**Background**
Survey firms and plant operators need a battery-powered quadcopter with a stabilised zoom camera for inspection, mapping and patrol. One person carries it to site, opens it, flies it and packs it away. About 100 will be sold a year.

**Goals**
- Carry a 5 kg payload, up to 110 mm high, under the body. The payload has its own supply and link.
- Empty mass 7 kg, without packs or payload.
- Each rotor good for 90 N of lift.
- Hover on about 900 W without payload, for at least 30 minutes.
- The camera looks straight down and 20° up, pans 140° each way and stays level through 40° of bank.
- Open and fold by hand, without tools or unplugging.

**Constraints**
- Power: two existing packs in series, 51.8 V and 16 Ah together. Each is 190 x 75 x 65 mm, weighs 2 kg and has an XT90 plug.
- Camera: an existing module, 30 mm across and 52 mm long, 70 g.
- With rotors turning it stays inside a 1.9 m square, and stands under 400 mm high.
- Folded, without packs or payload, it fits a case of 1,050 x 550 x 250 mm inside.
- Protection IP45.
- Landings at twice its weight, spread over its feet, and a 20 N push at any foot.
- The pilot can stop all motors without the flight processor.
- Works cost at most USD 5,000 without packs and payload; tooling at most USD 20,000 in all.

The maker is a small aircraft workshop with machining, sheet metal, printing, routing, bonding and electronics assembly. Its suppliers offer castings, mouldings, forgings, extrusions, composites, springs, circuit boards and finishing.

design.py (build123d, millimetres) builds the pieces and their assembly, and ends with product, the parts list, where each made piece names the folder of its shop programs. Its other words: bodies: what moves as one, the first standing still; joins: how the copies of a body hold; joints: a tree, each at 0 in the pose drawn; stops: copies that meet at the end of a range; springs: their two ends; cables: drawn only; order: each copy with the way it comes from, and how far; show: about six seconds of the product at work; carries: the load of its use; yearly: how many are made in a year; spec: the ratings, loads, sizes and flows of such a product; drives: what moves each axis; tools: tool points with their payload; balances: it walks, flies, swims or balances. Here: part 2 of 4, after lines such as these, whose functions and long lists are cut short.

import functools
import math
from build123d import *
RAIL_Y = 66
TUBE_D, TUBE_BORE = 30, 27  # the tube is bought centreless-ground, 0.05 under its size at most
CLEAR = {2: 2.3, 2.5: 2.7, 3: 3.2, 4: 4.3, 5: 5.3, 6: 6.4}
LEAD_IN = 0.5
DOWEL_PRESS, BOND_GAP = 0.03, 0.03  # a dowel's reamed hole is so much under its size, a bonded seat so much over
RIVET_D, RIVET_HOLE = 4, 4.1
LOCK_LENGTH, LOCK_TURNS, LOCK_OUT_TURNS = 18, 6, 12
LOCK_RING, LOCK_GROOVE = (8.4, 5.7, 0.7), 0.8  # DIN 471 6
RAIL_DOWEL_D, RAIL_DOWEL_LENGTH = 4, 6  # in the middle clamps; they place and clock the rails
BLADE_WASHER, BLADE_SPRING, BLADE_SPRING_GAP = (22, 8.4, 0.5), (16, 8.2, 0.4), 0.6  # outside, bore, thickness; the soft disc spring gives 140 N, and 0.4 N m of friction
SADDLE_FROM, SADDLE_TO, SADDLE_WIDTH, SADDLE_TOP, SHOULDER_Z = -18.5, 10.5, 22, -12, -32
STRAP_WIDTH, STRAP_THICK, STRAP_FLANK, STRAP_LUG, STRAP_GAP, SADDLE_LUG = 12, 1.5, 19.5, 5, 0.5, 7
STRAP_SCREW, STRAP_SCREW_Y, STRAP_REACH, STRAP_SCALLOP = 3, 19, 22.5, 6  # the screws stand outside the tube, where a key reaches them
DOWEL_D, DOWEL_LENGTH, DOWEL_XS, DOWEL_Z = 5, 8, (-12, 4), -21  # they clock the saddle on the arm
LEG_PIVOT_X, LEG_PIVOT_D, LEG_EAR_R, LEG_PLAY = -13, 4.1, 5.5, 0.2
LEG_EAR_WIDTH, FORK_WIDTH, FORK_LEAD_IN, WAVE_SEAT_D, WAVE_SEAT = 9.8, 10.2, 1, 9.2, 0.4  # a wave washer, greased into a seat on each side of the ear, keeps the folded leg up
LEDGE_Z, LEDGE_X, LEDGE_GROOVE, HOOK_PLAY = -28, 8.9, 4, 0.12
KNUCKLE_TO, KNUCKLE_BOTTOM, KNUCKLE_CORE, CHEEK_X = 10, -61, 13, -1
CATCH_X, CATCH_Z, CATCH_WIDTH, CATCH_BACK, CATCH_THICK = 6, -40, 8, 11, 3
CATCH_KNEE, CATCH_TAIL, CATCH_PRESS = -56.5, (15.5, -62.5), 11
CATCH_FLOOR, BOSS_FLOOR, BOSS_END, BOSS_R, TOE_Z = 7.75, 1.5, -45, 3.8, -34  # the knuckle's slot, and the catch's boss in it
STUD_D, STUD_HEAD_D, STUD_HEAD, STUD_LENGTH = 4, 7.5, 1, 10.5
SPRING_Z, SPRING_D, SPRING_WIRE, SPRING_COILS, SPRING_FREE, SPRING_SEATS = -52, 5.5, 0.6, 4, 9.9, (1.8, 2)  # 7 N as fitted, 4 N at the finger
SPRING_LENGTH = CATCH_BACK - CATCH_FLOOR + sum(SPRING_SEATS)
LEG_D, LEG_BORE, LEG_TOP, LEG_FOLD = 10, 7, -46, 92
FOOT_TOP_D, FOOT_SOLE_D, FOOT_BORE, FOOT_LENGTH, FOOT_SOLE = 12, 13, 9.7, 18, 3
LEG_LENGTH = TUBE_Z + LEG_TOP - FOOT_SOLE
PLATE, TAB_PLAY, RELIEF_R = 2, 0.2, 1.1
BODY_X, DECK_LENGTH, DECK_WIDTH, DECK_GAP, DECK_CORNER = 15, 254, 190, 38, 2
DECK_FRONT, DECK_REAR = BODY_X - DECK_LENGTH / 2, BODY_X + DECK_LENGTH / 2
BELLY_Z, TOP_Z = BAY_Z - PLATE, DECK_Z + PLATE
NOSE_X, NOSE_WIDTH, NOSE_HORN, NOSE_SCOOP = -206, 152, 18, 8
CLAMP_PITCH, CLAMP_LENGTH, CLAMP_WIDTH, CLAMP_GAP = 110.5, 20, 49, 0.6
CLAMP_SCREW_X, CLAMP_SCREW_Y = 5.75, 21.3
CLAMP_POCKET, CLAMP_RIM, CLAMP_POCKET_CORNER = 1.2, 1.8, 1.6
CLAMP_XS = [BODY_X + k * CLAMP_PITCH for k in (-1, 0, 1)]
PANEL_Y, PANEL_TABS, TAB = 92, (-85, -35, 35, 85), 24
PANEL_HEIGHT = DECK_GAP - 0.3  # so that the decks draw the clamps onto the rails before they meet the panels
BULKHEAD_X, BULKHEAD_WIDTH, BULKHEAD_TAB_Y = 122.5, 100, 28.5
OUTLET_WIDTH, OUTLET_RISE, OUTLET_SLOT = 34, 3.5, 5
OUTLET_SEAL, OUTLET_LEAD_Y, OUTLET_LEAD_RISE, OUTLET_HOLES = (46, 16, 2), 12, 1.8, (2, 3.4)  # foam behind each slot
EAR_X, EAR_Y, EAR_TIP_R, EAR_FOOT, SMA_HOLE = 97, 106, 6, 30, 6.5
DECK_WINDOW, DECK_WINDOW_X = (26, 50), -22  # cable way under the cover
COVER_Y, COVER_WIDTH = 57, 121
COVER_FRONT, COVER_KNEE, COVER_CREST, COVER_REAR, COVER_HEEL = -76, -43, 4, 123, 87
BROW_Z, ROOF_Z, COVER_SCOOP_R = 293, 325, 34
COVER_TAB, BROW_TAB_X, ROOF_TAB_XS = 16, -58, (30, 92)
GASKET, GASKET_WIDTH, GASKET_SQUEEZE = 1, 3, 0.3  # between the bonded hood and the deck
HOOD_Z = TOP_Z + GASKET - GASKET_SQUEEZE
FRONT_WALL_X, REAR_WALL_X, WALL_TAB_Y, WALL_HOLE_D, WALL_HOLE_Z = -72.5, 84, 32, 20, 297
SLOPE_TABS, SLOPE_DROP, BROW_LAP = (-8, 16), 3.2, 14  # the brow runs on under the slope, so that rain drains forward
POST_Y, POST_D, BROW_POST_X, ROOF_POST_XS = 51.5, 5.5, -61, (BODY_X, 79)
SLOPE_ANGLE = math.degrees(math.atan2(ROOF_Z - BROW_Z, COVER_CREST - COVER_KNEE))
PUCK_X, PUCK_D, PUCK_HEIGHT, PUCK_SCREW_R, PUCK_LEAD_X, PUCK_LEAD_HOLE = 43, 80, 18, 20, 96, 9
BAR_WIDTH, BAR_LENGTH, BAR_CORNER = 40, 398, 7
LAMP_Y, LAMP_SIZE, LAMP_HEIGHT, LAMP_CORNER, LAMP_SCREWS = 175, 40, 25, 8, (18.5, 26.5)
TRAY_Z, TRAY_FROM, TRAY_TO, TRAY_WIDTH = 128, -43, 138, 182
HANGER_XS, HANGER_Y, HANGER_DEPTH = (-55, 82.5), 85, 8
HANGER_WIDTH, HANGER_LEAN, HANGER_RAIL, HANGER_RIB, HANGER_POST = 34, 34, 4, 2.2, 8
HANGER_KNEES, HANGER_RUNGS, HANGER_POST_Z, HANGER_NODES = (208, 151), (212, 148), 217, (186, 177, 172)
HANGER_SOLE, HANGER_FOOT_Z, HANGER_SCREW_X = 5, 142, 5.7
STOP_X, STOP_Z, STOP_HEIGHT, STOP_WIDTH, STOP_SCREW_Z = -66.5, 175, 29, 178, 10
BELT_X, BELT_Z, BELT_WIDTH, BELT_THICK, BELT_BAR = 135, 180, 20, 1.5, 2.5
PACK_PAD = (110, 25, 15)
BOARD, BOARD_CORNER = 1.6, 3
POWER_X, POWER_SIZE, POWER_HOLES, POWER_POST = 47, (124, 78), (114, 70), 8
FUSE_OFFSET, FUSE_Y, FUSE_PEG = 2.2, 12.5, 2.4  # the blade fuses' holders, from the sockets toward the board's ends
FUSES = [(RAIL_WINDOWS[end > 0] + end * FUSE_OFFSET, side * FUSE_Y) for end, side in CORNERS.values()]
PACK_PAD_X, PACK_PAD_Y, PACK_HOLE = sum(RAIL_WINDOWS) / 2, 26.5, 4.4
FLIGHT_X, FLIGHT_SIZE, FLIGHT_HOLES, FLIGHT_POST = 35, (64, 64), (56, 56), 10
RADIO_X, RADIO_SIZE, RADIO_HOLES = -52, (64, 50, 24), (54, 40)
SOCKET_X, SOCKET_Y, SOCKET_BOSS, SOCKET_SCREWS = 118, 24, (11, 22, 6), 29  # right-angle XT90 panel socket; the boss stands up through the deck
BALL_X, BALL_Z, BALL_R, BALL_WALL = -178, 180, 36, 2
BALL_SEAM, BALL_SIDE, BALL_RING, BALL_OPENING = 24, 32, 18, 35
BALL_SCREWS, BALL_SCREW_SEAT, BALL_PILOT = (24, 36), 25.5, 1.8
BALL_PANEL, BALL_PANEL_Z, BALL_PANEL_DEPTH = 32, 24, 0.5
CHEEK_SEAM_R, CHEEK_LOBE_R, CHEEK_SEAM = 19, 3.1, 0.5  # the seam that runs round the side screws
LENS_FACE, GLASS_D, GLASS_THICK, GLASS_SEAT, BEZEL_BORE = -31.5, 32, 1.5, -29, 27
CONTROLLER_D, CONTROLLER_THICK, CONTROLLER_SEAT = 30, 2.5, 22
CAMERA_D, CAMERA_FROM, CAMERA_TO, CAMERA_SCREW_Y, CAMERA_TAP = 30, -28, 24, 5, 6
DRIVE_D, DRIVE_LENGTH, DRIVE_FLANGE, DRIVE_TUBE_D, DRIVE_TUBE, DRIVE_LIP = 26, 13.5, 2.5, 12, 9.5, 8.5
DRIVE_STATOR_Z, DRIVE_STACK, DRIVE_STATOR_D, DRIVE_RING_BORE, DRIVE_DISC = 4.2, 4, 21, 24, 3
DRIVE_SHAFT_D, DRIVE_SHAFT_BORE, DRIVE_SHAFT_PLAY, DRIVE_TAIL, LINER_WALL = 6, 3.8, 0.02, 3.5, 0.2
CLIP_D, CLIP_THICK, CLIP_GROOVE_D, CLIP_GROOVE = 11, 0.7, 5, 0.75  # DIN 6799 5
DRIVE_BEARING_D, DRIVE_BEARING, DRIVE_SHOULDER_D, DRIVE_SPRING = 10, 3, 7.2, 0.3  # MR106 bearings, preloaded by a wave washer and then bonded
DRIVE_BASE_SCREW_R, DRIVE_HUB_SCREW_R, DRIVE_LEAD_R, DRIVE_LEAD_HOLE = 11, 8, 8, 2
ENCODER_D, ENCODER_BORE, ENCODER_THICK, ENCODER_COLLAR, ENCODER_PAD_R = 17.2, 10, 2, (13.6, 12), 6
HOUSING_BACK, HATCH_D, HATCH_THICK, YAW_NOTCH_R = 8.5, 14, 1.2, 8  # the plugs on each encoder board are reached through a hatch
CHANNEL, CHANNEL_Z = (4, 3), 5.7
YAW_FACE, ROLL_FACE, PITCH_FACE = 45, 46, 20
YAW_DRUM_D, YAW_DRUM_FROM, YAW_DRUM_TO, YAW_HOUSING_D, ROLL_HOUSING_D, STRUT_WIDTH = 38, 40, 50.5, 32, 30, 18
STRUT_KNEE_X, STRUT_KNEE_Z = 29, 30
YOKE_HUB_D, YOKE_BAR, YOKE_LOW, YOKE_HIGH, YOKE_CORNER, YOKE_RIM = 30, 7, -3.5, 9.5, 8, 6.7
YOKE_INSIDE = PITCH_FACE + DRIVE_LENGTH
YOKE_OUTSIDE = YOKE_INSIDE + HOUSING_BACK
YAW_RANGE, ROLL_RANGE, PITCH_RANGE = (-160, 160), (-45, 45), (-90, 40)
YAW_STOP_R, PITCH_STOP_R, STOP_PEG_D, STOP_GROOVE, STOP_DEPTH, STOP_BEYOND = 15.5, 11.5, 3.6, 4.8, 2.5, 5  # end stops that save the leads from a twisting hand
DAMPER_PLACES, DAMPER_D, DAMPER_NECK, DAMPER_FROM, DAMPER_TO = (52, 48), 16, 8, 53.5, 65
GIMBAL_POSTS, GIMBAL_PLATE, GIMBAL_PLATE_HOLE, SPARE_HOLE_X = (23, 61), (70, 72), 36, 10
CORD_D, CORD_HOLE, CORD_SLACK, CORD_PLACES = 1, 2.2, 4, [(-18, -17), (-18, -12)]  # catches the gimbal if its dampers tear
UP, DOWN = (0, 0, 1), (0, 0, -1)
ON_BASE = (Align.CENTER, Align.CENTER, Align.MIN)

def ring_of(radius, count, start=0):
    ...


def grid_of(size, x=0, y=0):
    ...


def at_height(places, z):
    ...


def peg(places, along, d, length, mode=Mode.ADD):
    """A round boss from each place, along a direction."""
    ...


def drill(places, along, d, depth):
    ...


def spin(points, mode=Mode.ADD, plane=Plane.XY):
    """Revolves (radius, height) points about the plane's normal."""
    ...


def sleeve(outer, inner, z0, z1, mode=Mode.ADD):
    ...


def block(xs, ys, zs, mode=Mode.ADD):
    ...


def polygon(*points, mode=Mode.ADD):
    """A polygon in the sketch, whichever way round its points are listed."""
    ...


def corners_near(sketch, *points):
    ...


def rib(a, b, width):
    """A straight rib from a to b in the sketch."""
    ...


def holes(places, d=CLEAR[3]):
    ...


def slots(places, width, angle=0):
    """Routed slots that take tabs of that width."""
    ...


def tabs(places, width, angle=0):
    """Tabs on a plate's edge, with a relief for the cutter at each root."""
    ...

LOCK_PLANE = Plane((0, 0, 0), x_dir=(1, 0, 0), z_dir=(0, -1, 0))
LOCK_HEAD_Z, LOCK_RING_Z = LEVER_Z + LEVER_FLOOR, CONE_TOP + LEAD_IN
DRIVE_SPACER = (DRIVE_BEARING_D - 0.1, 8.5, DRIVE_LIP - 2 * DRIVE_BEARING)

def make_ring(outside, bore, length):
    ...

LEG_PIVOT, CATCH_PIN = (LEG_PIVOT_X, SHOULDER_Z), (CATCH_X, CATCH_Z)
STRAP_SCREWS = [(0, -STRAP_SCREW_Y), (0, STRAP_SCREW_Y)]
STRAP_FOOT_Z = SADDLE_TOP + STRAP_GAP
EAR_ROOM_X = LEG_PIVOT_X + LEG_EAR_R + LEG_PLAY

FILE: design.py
def make_leg_saddle():
    half, room = SADDLE_WIDTH / 2, LEG_EAR_R + LEG_PLAY
    with BuildPart() as saddle:
        block((SADDLE_FROM, SADDLE_TO), (-half, half), (SHOULDER_Z, SADDLE_TOP))
        block((-STRAP_WIDTH / 2, STRAP_WIDTH / 2), (-STRAP_REACH, STRAP_REACH), (SADDLE_TOP - SADDLE_LUG, SADDLE_TOP))
        peg([(LEG_PIVOT_X, -LEG_EAR_WIDTH / 2, SHOULDER_Z)], (0, 1, 0), 2 * LEG_EAR_R, LEG_EAR_WIDTH)
        with BuildSketch(Plane.XZ.offset(LEG_EAR_WIDTH / 2), Plane.XZ.offset(-half)) as relief:
            polygon((SADDLE_FROM, SHOULDER_Z), (EAR_ROOM_X, SHOULDER_Z), (EAR_ROOM_X, SHOULDER_Z + room), (SADDLE_FROM, SHOULDER_Z + room))
            fillet(corners_near(relief, (EAR_ROOM_X, SHOULDER_Z + room)), LEG_EAR_R)
        extrude(amount=half - LEG_EAR_WIDTH / 2, mode=Mode.SUBTRACT)
        drill([(SADDLE_FROM, 0, 0)], (1, 0, 0), TUBE_D, SADDLE_TO - SADDLE_FROM)
        block((LEDGE_X, SADDLE_TO), (-half, half), (LEDGE_Z, LEDGE_Z + LEDGE_GROOVE), Mode.SUBTRACT)
        for side in (-1, 1):
            drill([(LEG_PIVOT_X, side * LEG_EAR_WIDTH / 2, SHOULDER_Z)], (0, -side, 0), WAVE_SEAT_D, WAVE_SEAT)
        drill([(LEG_PIVOT_X, -half, SHOULDER_Z)], (0, 1, 0), LEG_PIVOT_D, SADDLE_WIDTH)
        drill(at_height(STRAP_SCREWS, SADDLE_TOP), DOWN, STRAP_SCREW, SADDLE_LUG)
        for d, floor in ((DOWEL_D - DOWEL_PRESS, DOWEL_Z - 0.5), (DOWEL_D - 0.2, DOWEL_Z - 1.5)):
            drill([(x, 0, floor) for x in DOWEL_XS], UP, d, -floor)
    return saddle.part


def make_leg_strap():
    """A thin band over the tube, on stiff flanks and lugs; the screws sit in scallops."""
    inner, outer, seat = TUBE_D / 2, TUBE_D / 2 + STRAP_THICK, STRAP_FOOT_Z + STRAP_LUG
    touch = math.atan2(seat, STRAP_FLANK) + math.acos(outer / math.hypot(STRAP_FLANK, seat))
    y, z = outer * math.cos(touch), outer * math.sin(touch)
    with BuildPart() as strap:
        with BuildSketch(Plane.YZ) as band:
            with BuildLine():
                for side in (-1, 1):
                    Polyline(*[(side * u, v) for u, v in ((inner, 0), (inner, STRAP_FOOT_Z), (STRAP_REACH, STRAP_FOOT_Z), (STRAP_REACH, seat), (STRAP_FLANK, seat), (y, z))])
                CenterArc((0, 0), inner, 0, 180)
                ThreePointArc((y, z), (0, outer), (-y, z))
            make_face()
            fillet(corners_near(band, (-STRAP_FLANK, seat), (STRAP_FLANK, seat)), 2)
        extrude(amount=STRAP_WIDTH / 2, both=True)
        drill(at_height(STRAP_SCREWS, seat), UP, STRAP_SCALLOP, TUBE_D)
        drill(at_height(STRAP_SCREWS, seat), DOWN, CLEAR[STRAP_SCREW], STRAP_LUG)
    return strap.part


def make_leg_knuckle():
    """Its top butts on the saddle and takes the landing load."""
    half, slot, heel = SADDLE_WIDTH / 2, CATCH_WIDTH / 2 + LEG_PLAY, (LEG_PIVOT_X, SHOULDER_Z - LEG_EAR_R)
    with BuildPart() as knuckle:
        for width, back in ((SADDLE_WIDTH, CHEEK_X), (KNUCKLE_CORE, -KNUCKLE_CORE / 2)):
            waist = (back, heel[1] - back + LEG_PIVOT_X)
            with BuildSketch(Plane.XZ):
                with BuildLine():
                    Polyline(waist, (back, KNUCKLE_BOTTOM), (KNUCKLE_TO, KNUCKLE_BOTTOM), (KNUCKLE_TO, SHOULDER_Z), LEG_PIVOT, heel)
                    TangentArc(waist, heel, tangent=(0, 1))
                make_face()
                with Locations(LEG_PIVOT):
                    Circle(LEG_EAR_R)
            extrude(amount=width / 2, both=True)
        block((2 * LEG_PIVOT_X, EAR_ROOM_X), (-FORK_WIDTH / 2, FORK_WIDTH / 2), (KNUCKLE_BOTTOM, 0), Mode.SUBTRACT)
        with BuildSketch(Plane.YZ.offset(2 * LEG_PIVOT_X)):
            crown = SHOULDER_Z + LEG_EAR_R
            mouth = [(FORK_WIDTH / 2 + FORK_LEAD_IN, crown), (FORK_WIDTH / 2, crown - FORK_LEAD_IN / math.tan(math.radians(30)))]
            polygon(*mouth, *[(-y, z) for y, z in mouth[::-1]])
        extrude(amount=-2 * LEG_PIVOT_X, mode=Mode.SUBTRACT)
        for floor, end in ((CATCH_FLOOR, KNUCKLE_BOTTOM), (BOSS_FLOOR, BOSS_END)):
            block((floor, KNUCKLE_TO), (-slot, slot), (end, 0), Mode.SUBTRACT)
        spin([(0, KNUCKLE_BOTTOM), (LEG_D / 2 + LEAD_IN, KNUCKLE_BOTTOM), (LEG_D / 2 + 0.05, KNUCKLE_BOTTOM + LEAD_IN), (LEG_D / 2 + 0.05, LEG_TOP), (0, LEG_TOP)], Mode.SUBTRACT)
        drill([(LEG_PIVOT_X, -half, SHOULDER_Z)], (0, 1, 0), LEG_PIVOT_D, SADDLE_WIDTH)
        drill([(CATCH_X, -half, CATCH_Z)], (0, 1, 0), STUD_D, SADDLE_WIDTH)
        drill([(CATCH_FLOOR, 0, SPRING_Z)], (-1, 0, 0), SPRING_D + 0.5, SPRING_SEATS[0])
    return knuckle.part


def make_leg_catch():
    """The hook bears square to the line from its pin, so that load doesn't open it; its sloped top rides over the saddle's edge.
    The knee ends the press, and the toe keeps the spring in when the leg is folded."""
    hook = lambda x: (x, LEDGE_Z + HOOK_PLAY + (SADDLE_TO - x) * (SADDLE_TO - CATCH_X) / (LEDGE_Z - CATCH_Z))
    crown, face, (tail_x, tail_z) = LEDGE_Z + LEDGE_GROOVE - 0.5, CATCH_BACK + CATCH_THICK, CATCH_TAIL
    throat, back = [(CATCH_BACK, TOE_Z), (CATCH_BACK, CATCH_Z - BOSS_R)], (face, CATCH_KNEE + 1)
    boss = [(BOSS_FLOOR + LEG_PLAY, TOE_Z), (CATCH_X - BOSS_R, CATCH_Z - 2), (CATCH_X - 2, CATCH_Z - BOSS_R)]
    with BuildPart() as catch:
        with BuildSketch(Plane.XZ) as side:
            polygon(hook(LEDGE_X), hook(CATCH_BACK), throat[0], *boss, throat[1], (CATCH_BACK, CATCH_KNEE), CATCH_TAIL, (tail_x + 2, tail_z + 1.5), back, (face, crown - 2), (face - 2, crown), (CATCH_BACK, crown), (LEDGE_X, hook(LEDGE_X)[1] + 0.8))
            fillet(corners_near(side, *throat, back), 2.6)
            fillet(corners_near(side, hook(CATCH_BACK)), 1)
            holes([CATCH_PIN], STUD_D + 0.05)
        extrude(amount=CATCH_WIDTH / 2, both=True)
        drill([(CATCH_BACK, 0, SPRING_Z)], (1, 0, 0), SPRING_D + 0.5, SPRING_SEATS[1])
    return catch.part


STUD_R = (STUD_D - BOND_GAP) / 2
STUD_OUTSIDE = [(STUD_R - 0.3, -STUD_LENGTH), (STUD_R, 0.3 - STUD_LENGTH), (STUD_R, 0), (STUD_HEAD_D / 2, 0), (STUD_HEAD_D / 2, STUD_HEAD)]


def make_catch_stud():
    with BuildPart() as stud:
        spin([(0, -STUD_LENGTH), *STUD_OUTSIDE, (0, STUD_HEAD)])
    return stud.part


def make_catch_spring():
    return make_ring(SPRING_D, SPRING_D - 2 * SPRING_WIRE, SPRING_LENGTH)


def make_leg_tube():
    return make_ring(LEG_D, LEG_BORE, LEG_LENGTH)


def make_foot():
    with BuildPart() as foot:
        spin([(0, 0), (FOOT_SOLE_D / 2, 0), (FOOT_TOP_D / 2, FOOT_LENGTH), (FOOT_BORE / 2, FOOT_LENGTH), (FOOT_BORE / 2, FOOT_SOLE), (0, FOOT_SOLE)])
        fillet(foot.edges().filter_by(GeomType.CIRCLE).sort_by(Axis.Z)[0], 1.5)
    return foot.part


# ================================================================ body
CLAMP_HOLES = grid_of((2 * CLAMP_SCREW_X, 2 * CLAMP_SCREW_Y))
CLAMP_PLACES = [(x, side * RAIL_Y) for x in CLAMP_XS for side in (-1, 1)]
CLAMP_SCREWS = [(x + dx, y + dy) for x, y in CLAMP_PLACES for dx, dy in CLAMP_HOLES]
BAR_SCREWS = [(x, y) for x, y in CLAMP_SCREWS if abs(x - BODY_X) < CLAMP_LENGTH]
HANGER_POST_X = (HANGER_WIDTH - HANGER_POST) / 2
HANGER_TOPS = [(x + end * HANGER_POST_X, side * HANGER_Y) for x in HANGER_XS for side in (-1, 1) for end in (-1, 1)]
HANGER_FEET = [(x + HANGER_LEAN + end * HANGER_SCREW_X, side * HANGER_Y) for x in HANGER_XS for side in (-1, 1) for end in (-1, 1)]
STOP_SCREWS = [(side * HANGER_Y, STOP_Z + end * STOP_SCREW_Z) for side in (-1, 1) for end in (-1, 1)]
PAYLOAD_HOLES = [(x + HANGER_LEAN - HANGER_POST_X, side * HANGER_Y) for x in HANGER_XS for side in (-1, 1)]  # four M3 in the hangers' feet carry the payload
POWER_SCREWS = grid_of(POWER_HOLES, POWER_X) + [(PACK_PAD_X, side * POWER_HOLES[1] / 2) for side in (-1, 1)]
FLIGHT_SCREWS, RADIO_SCREWS = grid_of(FLIGHT_HOLES, FLIGHT_X), grid_of(RADIO_HOLES, RADIO_X)
SOCKETS = [(SOCKET_X, -SOCKET_Y), (SOCKET_X, SOCKET_Y)]
SOCKET_FIXINGS = [(x, y + end * SOCKET_SCREWS / 2) for x, y in SOCKETS for end in (-1, 1)]
BROW_POSTS = [(BROW_POST_X, side * POST_Y) for side in (-1, 1)]
ROOF_POSTS = [(x, side * POST_Y) for x in ROOF_POST_XS for side in (-1, 1)]
NOSE_POSTS = grid_of(GIMBAL_POSTS, BALL_X)
PUCK_SCREWS = [(PUCK_X + x, y) for x, y in ring_of(PUCK_SCREW_R, 3)]
LAMP_FIXINGS = [place for side in (-1, 1) for place in grid_of(LAMP_SCREWS, BODY_X, side * LAMP_Y)]
ANTENNAS = [(BODY_X - EAR_X, side * EAR_Y) for side in (-1, 1)]
POST_POCKET, POST_POCKET_D, POST_POCKET_DEPTH = (0, POST_Y - RAIL_Y), 6.5, 2  # room for the head of a post's screw


def clamp_half(hole):
    """Above the rail's axis, which runs along x."""
    top, half = DECK_GAP / 2, CLAMP_WIDTH / 2
    block((-CLAMP_LENGTH / 2, CLAMP_LENGTH / 2), (-half, half), (CLAMP_GAP / 2, top))
    drill([(-CLAMP_LENGTH / 2, 0, 0)], (1, 0, 0), TUBE_D, CLAMP_LENGTH)
    with BuildSketch(Plane.YZ.offset(-CLAMP_LENGTH / 2), Plane.YZ.offset(CLAMP_LENGTH / 2 - CLAMP_POCKET)) as pockets:
        polygon((CLAMP_RIM - half, CLAMP_RIM), (half - CLAMP_RIM, CLAMP_RIM), (half - CLAMP_RIM, top - CLAMP_RIM), (CLAMP_RIM - half, top - CLAMP_RIM))
        Circle(TUBE_D / 2 + CLAMP_RIM + 0.7, mode=Mode.SUBTRACT)
        fillet(pockets.vertices(), CLAMP_POCKET_CORNER)
    extrude(pockets.sketch, CLAMP_POCKET, dir=(1, 0, 0), mode=Mode.SUBTRACT)
    drill(at_height(CLAMP_HOLES, top), DOWN, hole, top)


def make_upper_clamp():
    with BuildPart() as clamp:
        clamp_half(CLEAR[3])
        drill([(*POST_POCKET, DECK_GAP / 2)], DOWN, POST_POCKET_D, POST_POCKET_DEPTH)
    return clamp.part


def make_lower_clamp():
    with BuildPart() as clamp:
        clamp_half(3)
        drill([(0, 0, DECK_GAP / 2)], DOWN, RAIL_DOWEL_D - DOWEL_PRESS, DECK_GAP / 2)
    return clamp.part


def deck_joints():
    holes(CLAMP_SCREWS)
    slots([(BODY_X + x, side * PANEL_Y) for x in PANEL_TABS for side in (-1, 1)], TAB)
    slots(grid_of((2 * BULKHEAD_X, 2 * BULKHEAD_TAB_Y), BODY_X), TAB, 90)


def make_upper_deck():
    half, nose = DECK_WIDTH / 2, NOSE_WIDTH / 2
    with BuildPart() as deck:
        with BuildSketch() as plan:
            with BuildLine():
                edge = [(NOSE_X, nose - NOSE_HORN), (NOSE_X, nose), (DECK_FRONT, nose), (DECK_FRONT, half), (DECK_REAR, half)]
                Polyline(*edge, *[(x, -y) for x, y in edge[::-1]])
                ThreePointArc(edge[0], (NOSE_X + NOSE_SCOOP, 0), (NOSE_X, NOSE_HORN - nose))
            make_face()
            fillet(corners_near(plan, *[(x, side * y) for x, y in edge[3:] for side in (-1, 1)]), DECK_CORNER)
            fillet(corners_near(plan, *[(x, side * y) for x, y in edge[1:3] for side in (-1, 1)]), 2 * DECK_CORNER)
            deck_joints()
            holes(NOSE_POSTS + [(x + SPARE_HOLE_X, y) for x, y in NOSE_POSTS] + BROW_POSTS + ROOF_POSTS + FLIGHT_SCREWS)
            with Locations((DECK_WINDOW_X, 0)):
                RectangleRounded(*DECK_WINDOW, 6, mode=Mode.SUBTRACT)
        extrude(amount=PLATE)
    return deck.part


def make_lower_deck():
    ears = grid_of((2 * EAR_X, 2 * EAR_Y), BODY_X)
    with BuildPart() as deck:
        with BuildSketch() as plan:
            with Locations((BODY_X, 0)):
                RectangleRounded(DECK_LENGTH, DECK_WIDTH, DECK_CORNER)
            for x, y in ears:
                root, tip = math.copysign(DECK_WIDTH / 2, y), y + math.copysign(EAR_TIP_R * math.sqrt(2), y)
                polygon((x - abs(tip - root), root), (x + abs(tip - root), root), (x, tip))
                fillet(corners_near(plan, (x, tip)), EAR_TIP_R)
                fillet(corners_near(plan, (x - abs(tip - root), root), (x + abs(tip - root), root)), EAR_FOOT / 2)
            deck_joints()
            holes(ears, SMA_HOLE)
            holes(HANGER_TOPS + POWER_SCREWS + RADIO_SCREWS + SOCKET_FIXINGS)
            with Locations(*SOCKETS):
                RectangleRounded(SOCKET_BOSS[0] + 0.4, SOCKET_BOSS[1] + 0.4, 2, mode=Mode.SUBTRACT)
        extrude(amount=PLATE)
    return deck.part


def make_side_panel():
    with BuildPart() as panel:
        with BuildSketch():
            Rectangle(DECK_LENGTH - 2, PANEL_HEIGHT)
            tabs([(x, side * PANEL_HEIGHT / 2) for x in PANEL_TABS for side in (-1, 1)], TAB)
        extrude(amount=PLATE)
    return panel.part


def make_bulkhead():
    with BuildPart() as bulkhead:
        with BuildSketch():
            Rectangle(BULKHEAD_WIDTH, PANEL_HEIGHT)
            tabs(grid_of((2 * BULKHEAD_TAB_Y, PANEL_HEIGHT)), TAB)
            with BuildLine(mode=Mode.PRIVATE):
                outlet = ThreePointArc((-OUTLET_WIDTH / 2, 0), (0, OUTLET_RISE), (OUTLET_WIDTH / 2, 0))
            SlotArc(outlet, OUTLET_SLOT, mode=Mode.SUBTRACT)
        extrude(amount=PLATE)
    return bulkhead.part


def outlet_foam(*leads):
    with BuildPart() as foam:
        with BuildSketch():
            with Locations((0, OUTLET_RISE / 2)):
                RectangleRounded(*OUTLET_SEAL[:2], 2)
            for places, d in leads:
                holes(places, d)
        extrude(amount=OUTLET_SEAL[2])
    return foam.part


def make_outlet_seal():
    return outlet_foam(([(side * OUTLET_LEAD_Y, OUTLET_LEAD_RISE) for side in (-1, 1)], OUTLET_HOLES[0]), ([(0, OUTLET_RISE)], OUTLET_HOLES[1]))


def make_outlet_blank():
    return outlet_foam()


SLOPE_PLANE = Plane(((COVER_KNEE + COVER_CREST) / 2, 0, (BROW_Z + ROOF_Z) / 2), x_dir=(COVER_CREST - COVER_KNEE, 0, ROOF_Z - BROW_Z), z_dir=(BROW_Z - ROOF_Z, 0, COVER_CREST - COVER_KNEE)).offset(-SLOPE_DROP)
# along the slope: where its underside meets the brow, and its top the roof
SLOPE_FOOT, SLOPE_HEAD = [(z - SLOPE_PLANE.offset(side * PLATE / 2).origin.Z) / SLOPE_PLANE.x_dir.Z for side, z in ((-1, BROW_Z + PLATE), (1, ROOF_Z))]


def make_cover_side():
    """Its sketch's x and y are the product's x and z."""
    lip = ROOF_Z - 2
    with BuildPart() as side:
        with BuildSketch():
            with BuildLine():
                Polyline((COVER_HEEL, lip - COVER_SCOOP_R), (COVER_HEEL, HOOD_Z), (COVER_FRONT, HOOD_Z), (COVER_FRONT, BROW_Z), (COVER_KNEE, BROW_Z), (COVER_CREST, ROOF_Z), (COVER_HEEL + COVER_SCOOP_R, ROOF_Z), (COVER_HEEL + COVER_SCOOP_R, lip))
                CenterArc((COVER_HEEL + COVER_SCOOP_R, lip - COVER_SCOOP_R), COVER_SCOOP_R, 90, 90)
            make_face()
            tabs([(BROW_TAB_X, BROW_Z)] + [(x, ROOF_Z) for x in ROOF_TAB_XS], COVER_TAB)
            slots([(p.X, p.Z) for p in (SLOPE_PLANE.from_local_coords((x, 0)) for x in SLOPE_TABS)], COVER_TAB, SLOPE_ANGLE)
        extrude(amount=PLATE)
    return side.part


COVER_INSIDE = 2 * COVER_Y - PLATE


def make_cover_slope():
    with BuildPart() as slope:
        with BuildSketch():
            with Locations(((SLOPE_FOOT + SLOPE_HEAD) / 2, 0)):
                Rectangle(SLOPE_HEAD - SLOPE_FOOT, COVER_INSIDE)
            tabs([(x, side * COVER_INSIDE / 2) for x in SLOPE_TABS for side in (-1, 1)], COVER_TAB)
        extrude(amount=PLATE)
    return slope.part


def wall_plate(top):
    polygon(*[(side * (COVER_INSIDE - TAB_PLAY) / 2, z) for side, z in ((-1, HOOD_Z), (1, HOOD_Z), (1, top), (-1, top))])
    tabs([(side * WALL_TAB_Y, top) for side in (-1, 1)], COVER_TAB)


def make_front_wall():
    with BuildPart() as wall:
        with BuildSketch():
            wall_plate(BROW_Z)
        extrude(amount=PLATE)
    return wall.part


def make_rear_wall():
    with BuildPart() as wall:
        with BuildSketch():
            wall_plate(ROOF_Z)
            holes([(0, WALL_HOLE_Z)], WALL_HOLE_D)
        extrude(amount=PLATE)
    return wall.part


def lid_plate(front, rear, tab_xs, wall_x, screws):
    with Locations(((front + rear) / 2, 0)):
        RectangleRounded(rear - front, COVER_WIDTH, 1)
    slots([(x, side * COVER_Y) for x in tab_xs for side in (-1, 1)], COVER_TAB)
    slots([(wall_x, side * WALL_TAB_Y) for side in (-1, 1)], COVER_TAB, 90)
    holes(screws)


def make_brow():
    with BuildPart() as brow:
        with BuildSketch():
            lid_plate(COVER_FRONT, COVER_KNEE, [BROW_TAB_X], FRONT_WALL_X, BROW_POSTS)
            with Locations((COVER_KNEE, 0)):
                Rectangle(BROW_LAP, COVER_INSIDE - TAB_PLAY, align=(Align.MIN, Align.CENTER))
            holes([(COVER_KNEE + RELIEF_R / 2, side * (COVER_INSIDE + RELIEF_R) / 2) for side in (-1, 1)], 2 * RELIEF_R)
        extrude(amount=PLATE)
    return brow.part


def make_roof():
    with BuildPart() as roof:
        with BuildSketch():
            lid_plate(COVER_CREST, COVER_REAR, ROOF_TAB_XS, REAR_WALL_X, ROOF_POSTS + PUCK_SCREWS)
            holes([(PUCK_LEAD_X, 0)], PUCK_LEAD_HOLE)
        extrude(amount=PLATE)
    return roof.part


def make_hood_gasket():
    length, width = REAR_WALL_X - FRONT_WALL_X + PLATE, 2 * COVER_Y + PLATE
    with BuildPart() as gasket:
        with BuildSketch():
            with Locations(((FRONT_WALL_X + REAR_WALL_X) / 2, 0)):
                Rectangle(length, width)
                Rectangle(length - 2 * GASKET_WIDTH, width - 2 * GASKET_WIDTH, mode=Mode.SUBTRACT)
        extrude(amount=GASKET)
    return gasket.part


def make_lamp_bar():
    with BuildPart() as bar:
        with BuildSketch() as plan:
            with Locations((BODY_X, 0)):
                Rectangle(BAR_WIDTH, BAR_LENGTH)
            chamfer(plan.vertices(), BAR_CORNER)
            holes(BAR_SCREWS + LAMP_FIXINGS)
            holes([(BODY_X, side * LAMP_Y) for side in (-1, 1)], SMA_HOLE)
        extrude(amount=PLATE)
    return bar.part


# ================================================================ battery tray
def make_tray_floor():
    with BuildPart() as floor:
        with BuildSketch():
            with Locations(((TRAY_FROM + TRAY_TO) / 2, 0)):
                RectangleRounded(TRAY_TO - TRAY_FROM, TRAY_WIDTH, DECK_CORNER)
            holes(HANGER_FEET + PAYLOAD_HOLES)
        extrude(amount=PLATE)
    return floor.part


def make_pack_stop():
    with BuildPart() as stop:
        with BuildSketch():
            with Locations((0, STOP_Z)):
                RectangleRounded(STOP_WIDTH, STOP_HEIGHT, DECK_CORNER)
            holes(STOP_SCREWS)
        extrude(amount=PLATE)
    return stop.part


def make_pack_pad():
    with BuildPart() as pad:
        with BuildSketch():
            with Locations((0, STOP_Z)):
                RectangleRounded(*PACK_PAD[:2], DECK_CORNER)
        extrude(amount=PACK_PAD[2])
    return pad.part


def rail_point(side, z):
    """The middle of a hanger's front (-1) or rear (1) rail at a height."""
    high, low = HANGER_KNEES
    return (side * (HANGER_WIDTH - HANGER_RAIL) / 2 + HANGER_LEAN * min(max((high - z) / (high - low), 0), 1), z)


def lattice():
    """A hanger's truss: x from the middle of its top, y the height above the floor."""
    (high, low), (node, mid, knee), half = HANGER_KNEES, HANGER_NODES, HANGER_RAIL / 2
    for side in (-1, 1):
        line = [rail_point(side, z) for z in (BELLY_Z, high, low, TRAY_Z)]
        polygon(*[(x - half, z) for x, z in line], *[(x + half, z) for x, z in line[::-1]])
        rib((side * HANGER_POST_X, HANGER_POST_Z), (side * HANGER_POST_X, BELLY_Z), HANGER_POST)
        rib((HANGER_LEAN + side * HANGER_POST_X, TRAY_Z), (HANGER_LEAN + side * HANGER_POST_X, HANGER_FOOT_Z), HANGER_POST)
    for front, rear in (*[(z, z) for z in HANGER_RUNGS], (node, high - 1), (node - 2, mid), (low + 1, knee)):
        rib(rail_point(-1, front), rail_point(1, rear), HANGER_RIB)
    rib(rail_point(-1, TRAY_Z + HANGER_SOLE / 2), rail_point(1, TRAY_Z + HANGER_SOLE / 2), HANGER_SOLE)


INSERT_D, INSERT_LENGTH = 4, 4


def hanger_inserts():
    drill([(side * HANGER_POST_X, 0, BELLY_Z) for side in (-1, 1)], DOWN, INSERT_D, 2 * INSERT_LENGTH)
    drill([(HANGER_LEAN + side * HANGER_SCREW_X, 0, TRAY_Z) for side in (-1, 1)], UP, INSERT_D, HANGER_SOLE)
    drill([(HANGER_LEAN - HANGER_POST_X, 0, TRAY_Z)], UP, INSERT_D, 2 * INSERT_LENGTH)

def make_front_hanger():
    face, low, high = STOP_X - HANGER_XS[0], STOP_Z - STOP_HEIGHT / 2, STOP_Z + STOP_HEIGHT / 2
    with BuildPart() as hanger:
        with BuildSketch(Plane.XZ):
            lattice()
            polygon((face, low), rail_point(-1, low), rail_point(-1, low + HANGER_RIB), (face + 13, low + HANGER_RIB), (face + 13, HANGER_NODES[0]), rail_point(-1, high + 3), (face, high + 3))
            with Locations((face + 6.5, STOP_Z)):
                RectangleRounded(7, 12, 1.5, mode=Mode.SUBTRACT)
        extrude(amount=HANGER_DEPTH / 2, both=True)
        hanger_inserts()
        drill([(face, 0, STOP_Z + side * STOP_SCREW_Z) for side in (-1, 1)], (1, 0, 0), INSERT_D, 2 * INSERT_LENGTH)
    return hanger.part


BELT_SLOT = BELT_THICK + 1


def make_rear_hanger():
    post, top = BELT_X - HANGER_XS[1], BELT_Z + BELT_WIDTH / 2 + BELT_BAR
    with BuildPart() as hanger:
        with BuildSketch(Plane.XZ):
            lattice()
            rib(rail_point(1, top), (post, top), HANGER_RIB)
            rib((post - HANGER_RAIL / 2, HANGER_KNEES[1]), (post - HANGER_RAIL / 2, top), HANGER_RAIL)
            with Locations((post + BELT_SLOT / 2, BELT_Z)):
                RectangleRounded(BELT_SLOT + 2 * BELT_BAR, BELT_WIDTH + 1 + 2 * BELT_BAR, 2)
                Rectangle(BELT_SLOT, BELT_WIDTH + 1, mode=Mode.SUBTRACT)
        extrude(amount=HANGER_DEPTH / 2, both=True)
        hanger_inserts()
    return hanger.part


# ================================================================ circuit boards
def bare_board(size, *drilled):
    with BuildPart() as board:
        with BuildSketch():
            RectangleRounded(*size, BOARD_CORNER)
            for places, d in drilled:
                holes(places, d)
        extrude(amount=BOARD)
    return board.part


def make_power_board():
    pads = [(PACK_PAD_X, side * PACK_PAD_Y) for side in (-1, 1)]
    return bare_board(POWER_SIZE, *[([(x - POWER_X, y) for x, y in places], d) for places, d in ((POWER_SCREWS, CLEAR[3]), (pads, PACK_HOLE), (FUSES, FUSE_PEG))])


def make_flight_board():
    return bare_board(FLIGHT_SIZE, (grid_of(FLIGHT_HOLES), CLEAR[3]))


# ================================================================ gimbal
# Each drive's z runs from its base to its hub, its x along the cable's channel.
YAW_PLANE = Plane((0, 0, YAW_FACE + DRIVE_LENGTH), x_dir=(1, 0, 0), z_dir=DOWN)
ROLL_PLANE = Plane((ROLL_FACE + DRIVE_LENGTH, 0, 0), x_dir=UP, z_dir=(-1, 0, 0))
PITCH_PLANE = Plane((0, YOKE_INSIDE, 0), x_dir=(1, 0, 0), z_dir=(0, -1, 0))
DRIVE_BASE_SCREWS, DRIVE_HUB_SCREWS = ring_of(DRIVE_BASE_SCREW_R, 3, 60), ring_of(DRIVE_HUB_SCREW_R, 3, 60)
BASE_SCREW_SEAT, HUB_SCREW_GRIP, M2_BORE = -5.5, 2, 4.4
DRIVE_HUB_Z = DRIVE_LENGTH - DRIVE_DISC
DRIVE_BASE_OUTSIDE = [(DRIVE_D / 2, 0), (DRIVE_D / 2, DRIVE_FLANGE), (DRIVE_TUBE_D / 2 + 0.8, DRIVE_FLANGE), (DRIVE_TUBE_D / 2 + 0.8, DRIVE_STATOR_Z), (DRIVE_TUBE_D / 2, DRIVE_STATOR_Z), (DRIVE_TUBE_D / 2, DRIVE_TUBE - 0.3), (DRIVE_TUBE_D / 2 - 0.3, DRIVE_TUBE)]
DRIVE_BASE_BORE = [(DRIVE_BEARING_D / 2 + 0.3, 0), ((DRIVE_BEARING_D + BOND_GAP) / 2, 0.3), ((DRIVE_BEARING_D + BOND_GAP) / 2, DRIVE_LIP), (DRIVE_SPACER[1] / 2, DRIVE_LIP), (DRIVE_SPACER[1] / 2, DRIVE_TUBE)]
DRIVE_SHAFT_R, DRIVE_SPIGOT_R = (DRIVE_SHAFT_D - DRIVE_SHAFT_PLAY) / 2, DRIVE_RING_BORE / 2 - 0.03
DRIVE_HUB_OUTSIDE = [(DRIVE_SHAFT_R - 0.3, -DRIVE_TAIL), (DRIVE_SHAFT_R, 0.3 - DRIVE_TAIL), (DRIVE_SHAFT_R, DRIVE_LIP), (DRIVE_SHOULDER_D / 2, DRIVE_LIP), (DRIVE_SHOULDER_D / 2, DRIVE_HUB_Z - 0.7), (DRIVE_SPIGOT_R, DRIVE_HUB_Z - 0.7), (DRIVE_SPIGOT_R, DRIVE_HUB_Z), (DRIVE_D / 2, DRIVE_HUB_Z), (DRIVE_D / 2, DRIVE_LENGTH)]
DAMPERS = grid_of(DAMPER_PLACES)
STRUT_BACK = ROLL_FACE + DRIVE_LENGTH + HOUSING_BACK
# middle lines of the cable channels in the yaw arm and in the yoke
YAW_CHANNEL = [(0, 0, YAW_DRUM_FROM + 2.5), (STRUT_KNEE_X - 8, 0, YAW_DRUM_FROM + 3.5), (STRUT_KNEE_X, 0, YAW_DRUM_FROM + 3.5), (STRUT_BACK - HOUSING_BACK + CHANNEL_Z - 1, 0, STRUT_KNEE_Z - 3.5), (STRUT_BACK - HOUSING_BACK + CHANNEL_Z, 0, 16), (STRUT_BACK - HOUSING_BACK + CHANNEL_Z, 0, 0)]
YOKE_CHANNEL = [(ROLL_FACE - YOKE_BAR / 2, 0, 0), (ROLL_FACE - YOKE_BAR / 2, YOKE_INSIDE + 2, 0), (ROLL_FACE - YOKE_BAR, YOKE_INSIDE + CHANNEL_Z, 0), (0, YOKE_INSIDE + CHANNEL_Z, 0)]


def make_drive_base():
    with BuildPart() as base:
        spin([*DRIVE_BASE_OUTSIDE, *DRIVE_BASE_BORE[::-1]])
        drill(at_height(DRIVE_BASE_SCREWS, 0), UP, 2, DRIVE_FLANGE)
        drill([(DRIVE_LEAD_R, 0, 0)], UP, DRIVE_LEAD_HOLE, DRIVE_FLANGE)
    return base.part


def make_drive_hub():
    """Output flange and hollow shaft in one; the groove is for a DIN 6799 5 clip."""
    with BuildPart() as hub:
        spin([(DRIVE_SHAFT_BORE / 2, -DRIVE_TAIL), *DRIVE_HUB_OUTSIDE, (DRIVE_SHAFT_BORE / 2, DRIVE_LENGTH)])
        sleeve(DRIVE_D, CLIP_GROOVE_D, -DRIVE_SPRING - CLIP_THICK, CLIP_GROOVE - CLIP_THICK - DRIVE_SPRING, Mode.SUBTRACT)
        drill(at_height(DRIVE_HUB_SCREWS, DRIVE_LENGTH), DOWN, 2, DRIVE_DISC + 1)
    return hub.part


def base_seat(plane):
    """Room for a drive, its encoder board and its cable, and the holes for its base's screws."""
    at, way = plane.from_local_coords, plane.z_dir
    drill([at((0, 0, 0))], way, DRIVE_D + 0.3, DRIVE_FLANGE)
    drill([at((0, 0, DRIVE_FLANGE))], way, DRIVE_D + 1.2, DRIVE_LENGTH - DRIVE_FLANGE)
    drill([at((0, 0, 0))], -way, ENCODER_D + 0.4, DRIVE_TAIL)
    drill([at((0, 0, 0))], -way, HATCH_D, HOUSING_BACK)
    drill([at(place) for place in DRIVE_BASE_SCREWS], -way, CLEAR[2], HOUSING_BACK)
    drill([at((*place, BASE_SCREW_SEAT)) for place in DRIVE_BASE_SCREWS], -way, M2_BORE, HOUSING_BACK + BASE_SCREW_SEAT)


def hub_seat(plane, thick, blind=True):
    """Holes for the screws and the cable of a drive's hub, in a wall of that thickness."""
    at, way = plane.from_local_coords, plane.z_dir
    drill([at((*place, DRIVE_LENGTH)) for place in DRIVE_HUB_SCREWS], way, CLEAR[2], thick)
    drill([at((0, 0, DRIVE_LENGTH))], way, 7, thick - blind)
    if thick > HUB_SCREW_GRIP:
        drill([at((*place, DRIVE_LENGTH + HUB_SCREW_GRIP)) for place in DRIVE_HUB_SCREWS], way, M2_BORE, thick - HUB_SCREW_GRIP)


def channel(points, across):
    """Open at both ends once the hatches are out, so that the powder blows clear and a lead with bare contacts is drawn through."""
    with BuildLine() as path:
        FilletPolyline(*points, radius=4)
    with BuildSketch(Plane(points[0], x_dir=across, z_dir=Vector(points[1]) - Vector(points[0]))) as bore:
        SlotOverall(*CHANNEL)
    sweep(bore.sketch, path.line, mode=Mode.SUBTRACT)


def stop_groove(plane, radius, start, travel):
    """The peg runs in it through the joint's range and a little beyond."""
    with BuildSketch(plane) as groove:
        with BuildLine(mode=Mode.PRIVATE):
            arc = CenterArc((0, 0), radius, start - travel[1] - STOP_BEYOND, travel[1] - travel[0] + 2 * STOP_BEYOND)
        SlotArc(arc, STOP_GROOVE)
    extrude(groove.sketch, STOP_DEPTH, mode=Mode.SUBTRACT)


def make_gimbal_plate():
    with BuildPart() as plate:
        with BuildSketch():
            RectangleRounded(*GIMBAL_PLATE, 9)
            holes([(0, 0)], GIMBAL_PLATE_HOLE)
            holes(CORD_PLACES, CORD_HOLE)
            holes(DAMPERS, DAMPER_NECK)
            holes(grid_of(GIMBAL_POSTS))
        extrude(amount=PLATE)
    return plate.part


def make_yaw_housing():
    with BuildPart() as housing:
        with BuildSketch(Plane.XY.offset(DAMPER_FROM - PLATE)):
            Circle(YAW_DRUM_D / 2 + 2)
            for place in DAMPERS[:2]:
                SlotCenterPoint((0, 0), place, DAMPER_D)
            holes(CORD_PLACES, CORD_HOLE)
            holes(DAMPERS, DAMPER_NECK)
        extrude(amount=PLATE)
        peg([(0, 0, DAMPER_FROM)], UP, YAW_HOUSING_D, YAW_PLANE.origin.Z + HOUSING_BACK - DAMPER_FROM)
        peg([(-YAW_STOP_R, 0, DAMPER_FROM)], DOWN, STOP_PEG_D, DAMPER_FROM - YAW_DRUM_TO + STOP_DEPTH - LEAD_IN)
        base_seat(YAW_PLANE)
        with BuildSketch(Plane.XY.offset(YAW_PLANE.origin.Z)):
            with Locations((YAW_NOTCH_R, 0)):
                RectangleRounded(*CHANNEL[::-1], 0.5)
        extrude(amount=HOUSING_BACK, mode=Mode.SUBTRACT)
    return housing.part


def make_yaw_arm():
    top, inside = YAW_DRUM_TO - 2, STRUT_BACK - HOUSING_BACK
    with BuildPart() as arm:
        peg([(0, 0, YAW_DRUM_FROM)], UP, YAW_DRUM_D, YAW_DRUM_TO - YAW_DRUM_FROM)
        with BuildSketch(Plane.XZ) as strut:
            bends = [(STRUT_KNEE_X - 2, YAW_DRUM_FROM), (inside, STRUT_KNEE_Z - 6), (STRUT_BACK, STRUT_KNEE_Z), (STRUT_KNEE_X, top)]
            polygon((0, YAW_DRUM_FROM), *bends[:2], (inside, 0), (STRUT_BACK, 0), *bends[2:], (0, top))
            fillet(corners_near(strut, *bends), 5)
        extrude(amount=STRUT_WIDTH / 2, both=True)
        peg([(STRUT_BACK, 0, 0)], (-1, 0, 0), ROLL_HOUSING_D, HOUSING_BACK + 6)
        drill([(0, 0, YAW_FACE)], UP, DRIVE_D + 0.4, YAW_DRUM_TO - YAW_FACE)
        stop_groove(Plane.XY.offset(YAW_DRUM_TO - STOP_DEPTH), YAW_STOP_R, 180, YAW_RANGE)
        hub_seat(YAW_PLANE, YAW_FACE - YAW_DRUM_FROM)
        base_seat(ROLL_PLANE)
        channel(YAW_CHANNEL, (0, 1, 0))
    return arm.part


YOKE_SCREWS = [(ROLL_FACE - YOKE_BAR / 2 - 0.3, z) for z in (YOKE_LOW + 3.5, YOKE_HIGH - 3.5)]
YOKE_SCREW_SEAT = YOKE_INSIDE + 2.5


def yoke_arm(side):
    """One arm with its round hub, on the side of +y or -y."""
    rim = YOKE_HUB_D / 2
    with BuildSketch(Plane.XZ.offset(-side * YOKE_INSIDE)) as outline:
        polygon((0, YOKE_HIGH), (ROLL_FACE, YOKE_HIGH), (ROLL_FACE, YOKE_LOW), (ROLL_FACE - 2 * YOKE_BAR, YOKE_LOW), (0, 1 - rim))
    extrude(outline.sketch, HOUSING_BACK, dir=(0, side, 0))
    with BuildSketch() as corner:
        polygon(*[(x, side * y) for x, y in ((ROLL_FACE - YOKE_CORNER, YOKE_OUTSIDE), (ROLL_FACE, YOKE_OUTSIDE), (ROLL_FACE, YOKE_OUTSIDE - YOKE_CORNER))])
        holes([(ROLL_FACE - YOKE_CORNER, side * (YOKE_OUTSIDE - YOKE_CORNER))], 2 * YOKE_CORNER)
    extrude(corner.sketch, rim, both=True, mode=Mode.SUBTRACT)
    spin([(0, YOKE_INSIDE), (rim, YOKE_INSIDE), (rim, YOKE_OUTSIDE - 1.2), (rim - 1.2, YOKE_OUTSIDE), (0, YOKE_OUTSIDE)], plane=Plane((0, 0, 0), x_dir=(1, 0, 0), z_dir=(0, side, 0)))


def make_yoke():
    with BuildPart() as yoke:
        yoke_arm(1)
        block((ROLL_FACE - YOKE_BAR, ROLL_FACE), (-YOKE_INSIDE, YOKE_INSIDE), (YOKE_LOW, YOKE_HIGH))
        peg([(ROLL_FACE - YOKE_BAR, 0, 0)], (1, 0, 0), ROLL_HOUSING_D, YOKE_BAR + YOKE_RIM)
        drill([(ROLL_FACE, 0, 0)], (1, 0, 0), DRIVE_D + 0.4, YOKE_RIM)
        hub_seat(ROLL_PLANE, YOKE_BAR)
        base_seat(PITCH_PLANE)
        channel(YOKE_CHANNEL, UP)
        drill([(x, -YOKE_INSIDE, z) for x, z in YOKE_SCREWS], (0, 1, 0), BALL_PILOT, 8)
    return yoke.part


IDLER_Y = YOKE_INSIDE + DRIVE_BEARING


def make_idler_arm():
    """The bearing is bonded into its wide seat with the ball in place, which lines it up with the pitch drive."""
    with BuildPart() as arm:
        yoke_arm(-1)
        stop_groove(Plane.XZ.offset(YOKE_INSIDE), PITCH_STOP_R, 0, PITCH_RANGE)
        drill([(0, -YOKE_INSIDE, 0)], (0, -1, 0), DRIVE_BEARING_D + 0.3, DRIVE_BEARING)
        drill([(0, -YOKE_INSIDE, 0)], (0, -1, 0), DRIVE_SPACER[1], DRIVE_BEARING + 1.5)
        drill([(x, -YOKE_INSIDE, z) for x, z in YOKE_SCREWS], (0, -1, 0), 2.5, HOUSING_BACK)
        drill([(x, -YOKE_SCREW_SEAT, z) for x, z in YOKE_SCREWS], (0, -1, 0), 4.6, HOUSING_BACK)
    return arm.part


CAMERA_SCREWS, CAMERA_SCREW_SEAT = [(-CAMERA_SCREW_Y, 0), (CAMERA_SCREW_Y, 0)], CAMERA_TO + 7
SIDE_SCREWS = grid_of(BALL_SCREWS)


def ball_slice(radius, y0, y1, mode=Mode.ADD):
    """The part of a sphere between two planes across y."""
    rim = lambda y: (math.sqrt(radius**2 - y**2), y)
    with BuildSketch() as section:
        with BuildLine():
            Polyline(rim(y0), (0, y0), (0, y1), rim(y1))
            ThreePointArc(rim(y0), rim((y0 + y1) / 2), rim(y1))
        make_face()
    revolve(section.sketch, Axis.Y, mode=mode)


def make_ball_shell():
    with BuildPart() as panel:
        ball_slice(BALL_R + 1, -BALL_PANEL / 2, BALL_PANEL / 2)
        ball_slice(BALL_R - BALL_PANEL_DEPTH, -BALL_PANEL / 2, BALL_PANEL / 2, Mode.SUBTRACT)
        Box(3 * BALL_R, 3 * BALL_R, 2 * BALL_PANEL_Z, mode=Mode.SUBTRACT)
    with BuildPart() as shell:
        ball_slice(BALL_R, -BALL_SEAM, BALL_SEAM)
        ball_slice(BALL_R - BALL_WALL, -BALL_RING, BALL_RING, Mode.SUBTRACT)
        peg([(LENS_FACE, 0, 0)], (1, 0, 0), CAMERA_D + 4, 8)
        peg([(CAMERA_TO, 0, 0)], (1, 0, 0), 18, BALL_R - BALL_WALL - CAMERA_TO)
        add(panel.part, mode=Mode.SUBTRACT)
        drill([(0, -BALL_R, 0)], (0, 1, 0), BALL_OPENING, 2 * BALL_R)
        drill([(LENS_FACE, 0, 0)], (-1, 0, 0), 2 * BALL_SEAM, BALL_R)
        drill([(LENS_FACE, 0, 0)], (1, 0, 0), GLASS_D + 0.4, GLASS_SEAT - LENS_FACE)
        drill([(LENS_FACE, 0, 0)], (1, 0, 0), CAMERA_D + 0.3, -LENS_FACE)
        drill([(CAMERA_TO, y, z) for y, z in CAMERA_SCREWS], (1, 0, 0), CLEAR[2], BALL_R)
        drill([(CAMERA_SCREW_SEAT, y, z) for y, z in CAMERA_SCREWS], (1, 0, 0), M2_BORE, BALL_R)
        for side in (-1, 1):
            drill([(x, side * BALL_SEAM, z) for x, z in SIDE_SCREWS], (0, -side, 0), BALL_PILOT, BALL_SEAM - BALL_RING)
    return shell.part


def cheek_seam(side):
    with BuildPart() as seam:
        with BuildSketch(Plane.XZ.offset(-side * BALL_SEAM)) as line:
            for grown, mode in ((CHEEK_SEAM, Mode.ADD), (0, Mode.SUBTRACT)):
                Circle(CHEEK_SEAM_R + grown, mode=mode)
                with Locations(*SIDE_SCREWS):
                    Circle(CHEEK_LOBE_R + grown, mode=mode)
        extrude(line.sketch, BALL_SIDE - BALL_SEAM, dir=(0, side, 0))
        ball_slice(BALL_R - CHEEK_SEAM, side * BALL_SEAM, side * BALL_SIDE, Mode.SUBTRACT)
    return seam.part


def ball_cheek(side):
    """A side cover of the ball, with the spigot that pilots it in the shell."""
    ball_slice(BALL_R, side * BALL_SEAM, side * BALL_SIDE)
    add(cheek_seam(side), mode=Mode.SUBTRACT)
    peg([(0, side * BALL_SEAM, 0)], (0, -side, 0), BALL_OPENING - 0.5, BALL_SEAM - BALL_RING)
    drill([(x, side * BALL_SEAM, z) for x, z in SIDE_SCREWS], (0, side, 0), 2.5, BALL_R)
    drill([(x, side * BALL_SCREW_SEAT, z) for x, z in SIDE_SCREWS], (0, side, 0), 4.6, BALL_R)


def make_drive_cheek():
    with BuildPart() as cheek:
        ball_cheek(1)
        drill([(0, PITCH_FACE, 0)], (0, 1, 0), DRIVE_D + 1.2, BALL_R)
        hub_seat(PITCH_PLANE, PITCH_FACE - BALL_RING, blind=False)
    return cheek.part


IDLER_PIN = 12


def make_idler_cheek():
    with BuildPart() as cheek:
        ball_cheek(-1)
        peg([(0, -BALL_SIDE, 0)], (0, -1, 0), 9, YOKE_INSIDE - BALL_SIDE - 0.6)
        peg([(PITCH_STOP_R, -BALL_SIDE, 0)], (0, -1, 0), STOP_PEG_D, YOKE_INSIDE - BALL_SIDE + STOP_DEPTH - LEAD_IN)
        spin([(5.5, BALL_RING), (13, BALL_RING), (13, BALL_SIDE - BALL_WALL), (5.5, BALL_SIDE - BALL_WALL)], Mode.SUBTRACT, LOCK_PLANE)
        drill([(0, -IDLER_Y, 0)], (0, 1, 0), DRIVE_SHAFT_D + 0.2, IDLER_PIN)
        drill([(0, -CONTROLLER_SEAT, 0)], (0, 1, 0), CONTROLLER_D + 0.5, CONTROLLER_SEAT - BALL_RING)
    return cheek.part


def make_lens_bezel():
    return make_ring(GLASS_D, BEZEL_BORE, GLASS_SEAT - GLASS_THICK - LENS_FACE)


# ================================================================ bought parts
SCREW_HEADS = {"ISO4762": {2: (3.8, 2, 1.5), 3: (5.5, 3, 2.5), 6: (10, 6, 5)}, "ISO7380": {3: (5.7, 1.65, 2), 4: (7.6, 2.2, 2.5), 5: (9.5, 2.75, 3)}, "ISO10642": {3: (6.7, 1.85, 2)}}  # head's diameter, height, key


def hex_key(z, key, depth):
    with BuildSketch(Plane.XY.offset(z)) as socket:
        RegularPolygon(key / 2, 6, major_radius=False)
    extrude(socket.sketch, -depth, mode=Mode.SUBTRACT)


@functools.cache
def make_screw(name):
    standard, size = name.split()
    d, length = map(float, size[1:].split("x"))
    head, height, key = SCREW_HEADS[standard][d]
    tip, r = [(0, -length), (0.4 * d, -length), (d / 2, 0.1 * d - length)], head / 2
    with BuildPart() as screw:
        if standard == "ISO10642":
            spin([*tip, (d / 2, -height), (r, 0), (0, 0)])
        elif standard == "ISO7380":
            spin([*tip, (d / 2, 0), (r, 0), (r, 0.15 * height), (0.8 * r, 0.65 * height), (0.45 * r, height), (0, height)])
        else:
            spin([*tip, (d / 2, 0), (r, 0), (r, 0.9 * height), (0.9 * r, height), (0, height)])
        hex_key(0 if standard == "ISO10642" else height, key, 0.6 * height)
    return screw.part


def make_tapping_screw(length):
    with BuildPart() as screw:
        spin([(0, -length), (0.2, -length), (1.1, 1.8 - length), (1.1, 0), (2.1, 0), (2.1, 1), (1.4, 1.8), (0, 1.8)])
        hex_key(1.8, 1.5, 1)
    return screw.part


def make_lock_screw():
    groove = LOCK_RING_Z - LOCK_HEAD_Z
    with BuildPart() as screw:
        add(make_screw(f"ISO4762 M6x{LOCK_LENGTH}"))
        sleeve(CLEAR[6], LOCK_RING[1], groove, groove + LOCK_GROOVE, Mode.SUBTRACT)
    return screw.part


def make_blade_spring():
    """As fitted; its rim bears on the outer wall of the blade's root."""
    outside, bore, thick = BLADE_SPRING
    with BuildPart() as spring:
        spin([(bore / 2, 0), (outside / 2, BLADE_SPRING_GAP - thick), (outside / 2, BLADE_SPRING_GAP), (bore / 2, thick)])
    return spring.part


def make_lock_nut():
    with BuildPart() as nut:
        with BuildSketch():
            RegularPolygon(3.5, 6, major_radius=False)
        extrude(amount=3.2)
        spin([(0, 3.2), (3.3, 3.2), (2.8, 5), (0, 5)])
        drill([(0, 0, 0)], UP, 4, 5)
    return nut.part


def make_dowel(d, length):
    with BuildPart() as dowel:
        Cylinder(d / 2, length, align=ON_BASE)
        chamfer(dowel.edges().filter_by(GeomType.CIRCLE), LEAD_IN)
    return dowel.part


def make_rivet(grip):
    """A blind rivet as set."""
    r = RIVET_D / 2
    with BuildPart() as rivet:
        spin([(1, -grip - 2), (r, -grip - 2), (2.7, -grip - 1), (2.7, -grip), (r, -grip), (r, 0), (4, 0), (4, 0.4), (2.6, 1.2), (1, 1.3)])
    return rivet.part


def make_post(length):
    return make_ring(POST_D, 3, length)


def make_insert():
    with BuildPart() as insert:
        sleeve(INSERT_D, 3, -INSERT_LENGTH, 0)
    return insert.part


def make_bearing_rings(bore, outside, width):
    race = bore + 0.32 * (outside - bore)
    return make_ring(race, bore, width), make_ring(outside, race + 0.1, width)


def make_stator(outside, bore, z, stack, teeth, yoke, overhang):
    """A wound stack of laminations."""
    shoe, tooth = outside / 2 - outside / 60, math.pi * yoke / teeth
    with BuildPart() as stator:
        with BuildSketch(Plane.XY.offset(z)):
            Circle(outside / 2)
            with PolarLocations(outside / 2, teeth, 180 / teeth):
                Rectangle(outside - yoke, 0.2 * tooth, mode=Mode.SUBTRACT)
            Circle(bore / 2 + 0.03, mode=Mode.SUBTRACT)
        extrude(amount=stack)
        with BuildSketch(Plane.XY.offset(z - overhang)):
            with PolarLocations((yoke / 2 + shoe) / 2, teeth):
                Rectangle(shoe - yoke / 2 - 0.3, 0.7 * tooth)
        extrude(amount=stack + 2 * overhang)
    return stator.part


def make_magnet_ring(outside, bore, zs, poles, gap_d, magnet_zs):
    with BuildPart() as ring:
        sleeve(outside, bore, *zs)
        with BuildSketch(Plane.XY.offset(magnet_zs[0])):
            with PolarLocations(gap_d / 2, poles):
                Rectangle((bore - gap_d) / 2 + 0.1, 0.75 * math.pi * gap_d / poles, align=(Align.MIN, Align.CENTER))
        extrude(amount=magnet_zs[1] - magnet_zs[0])
    return ring.part


def make_clip():
    with BuildPart() as clip:
        sleeve(CLIP_D, CLIP_GROOVE_D, 0, CLIP_THICK)
        block((0, CLIP_D), (-2.1, 2.1), (0, CLIP_THICK), Mode.SUBTRACT)
    return clip.part


def make_encoder_board():
    """The collar stands on the drive's base."""
    with BuildPart() as board:
        sleeve(ENCODER_D, ENCODER_BORE, 0, ENCODER_THICK)
        sleeve(*ENCODER_COLLAR, ENCODER_THICK, DRIVE_TAIL)
    return board.part


def make_unit(size, corner, tapped=(), depth=5):
    """A boxed unit with M3 holes in its underside."""
    with BuildPart() as unit:
        with BuildSketch():
            RectangleRounded(*size[:2], corner)
        extrude(amount=size[2])
        drill(at_height(tapped, 0), UP, 3, depth)
    return unit.part
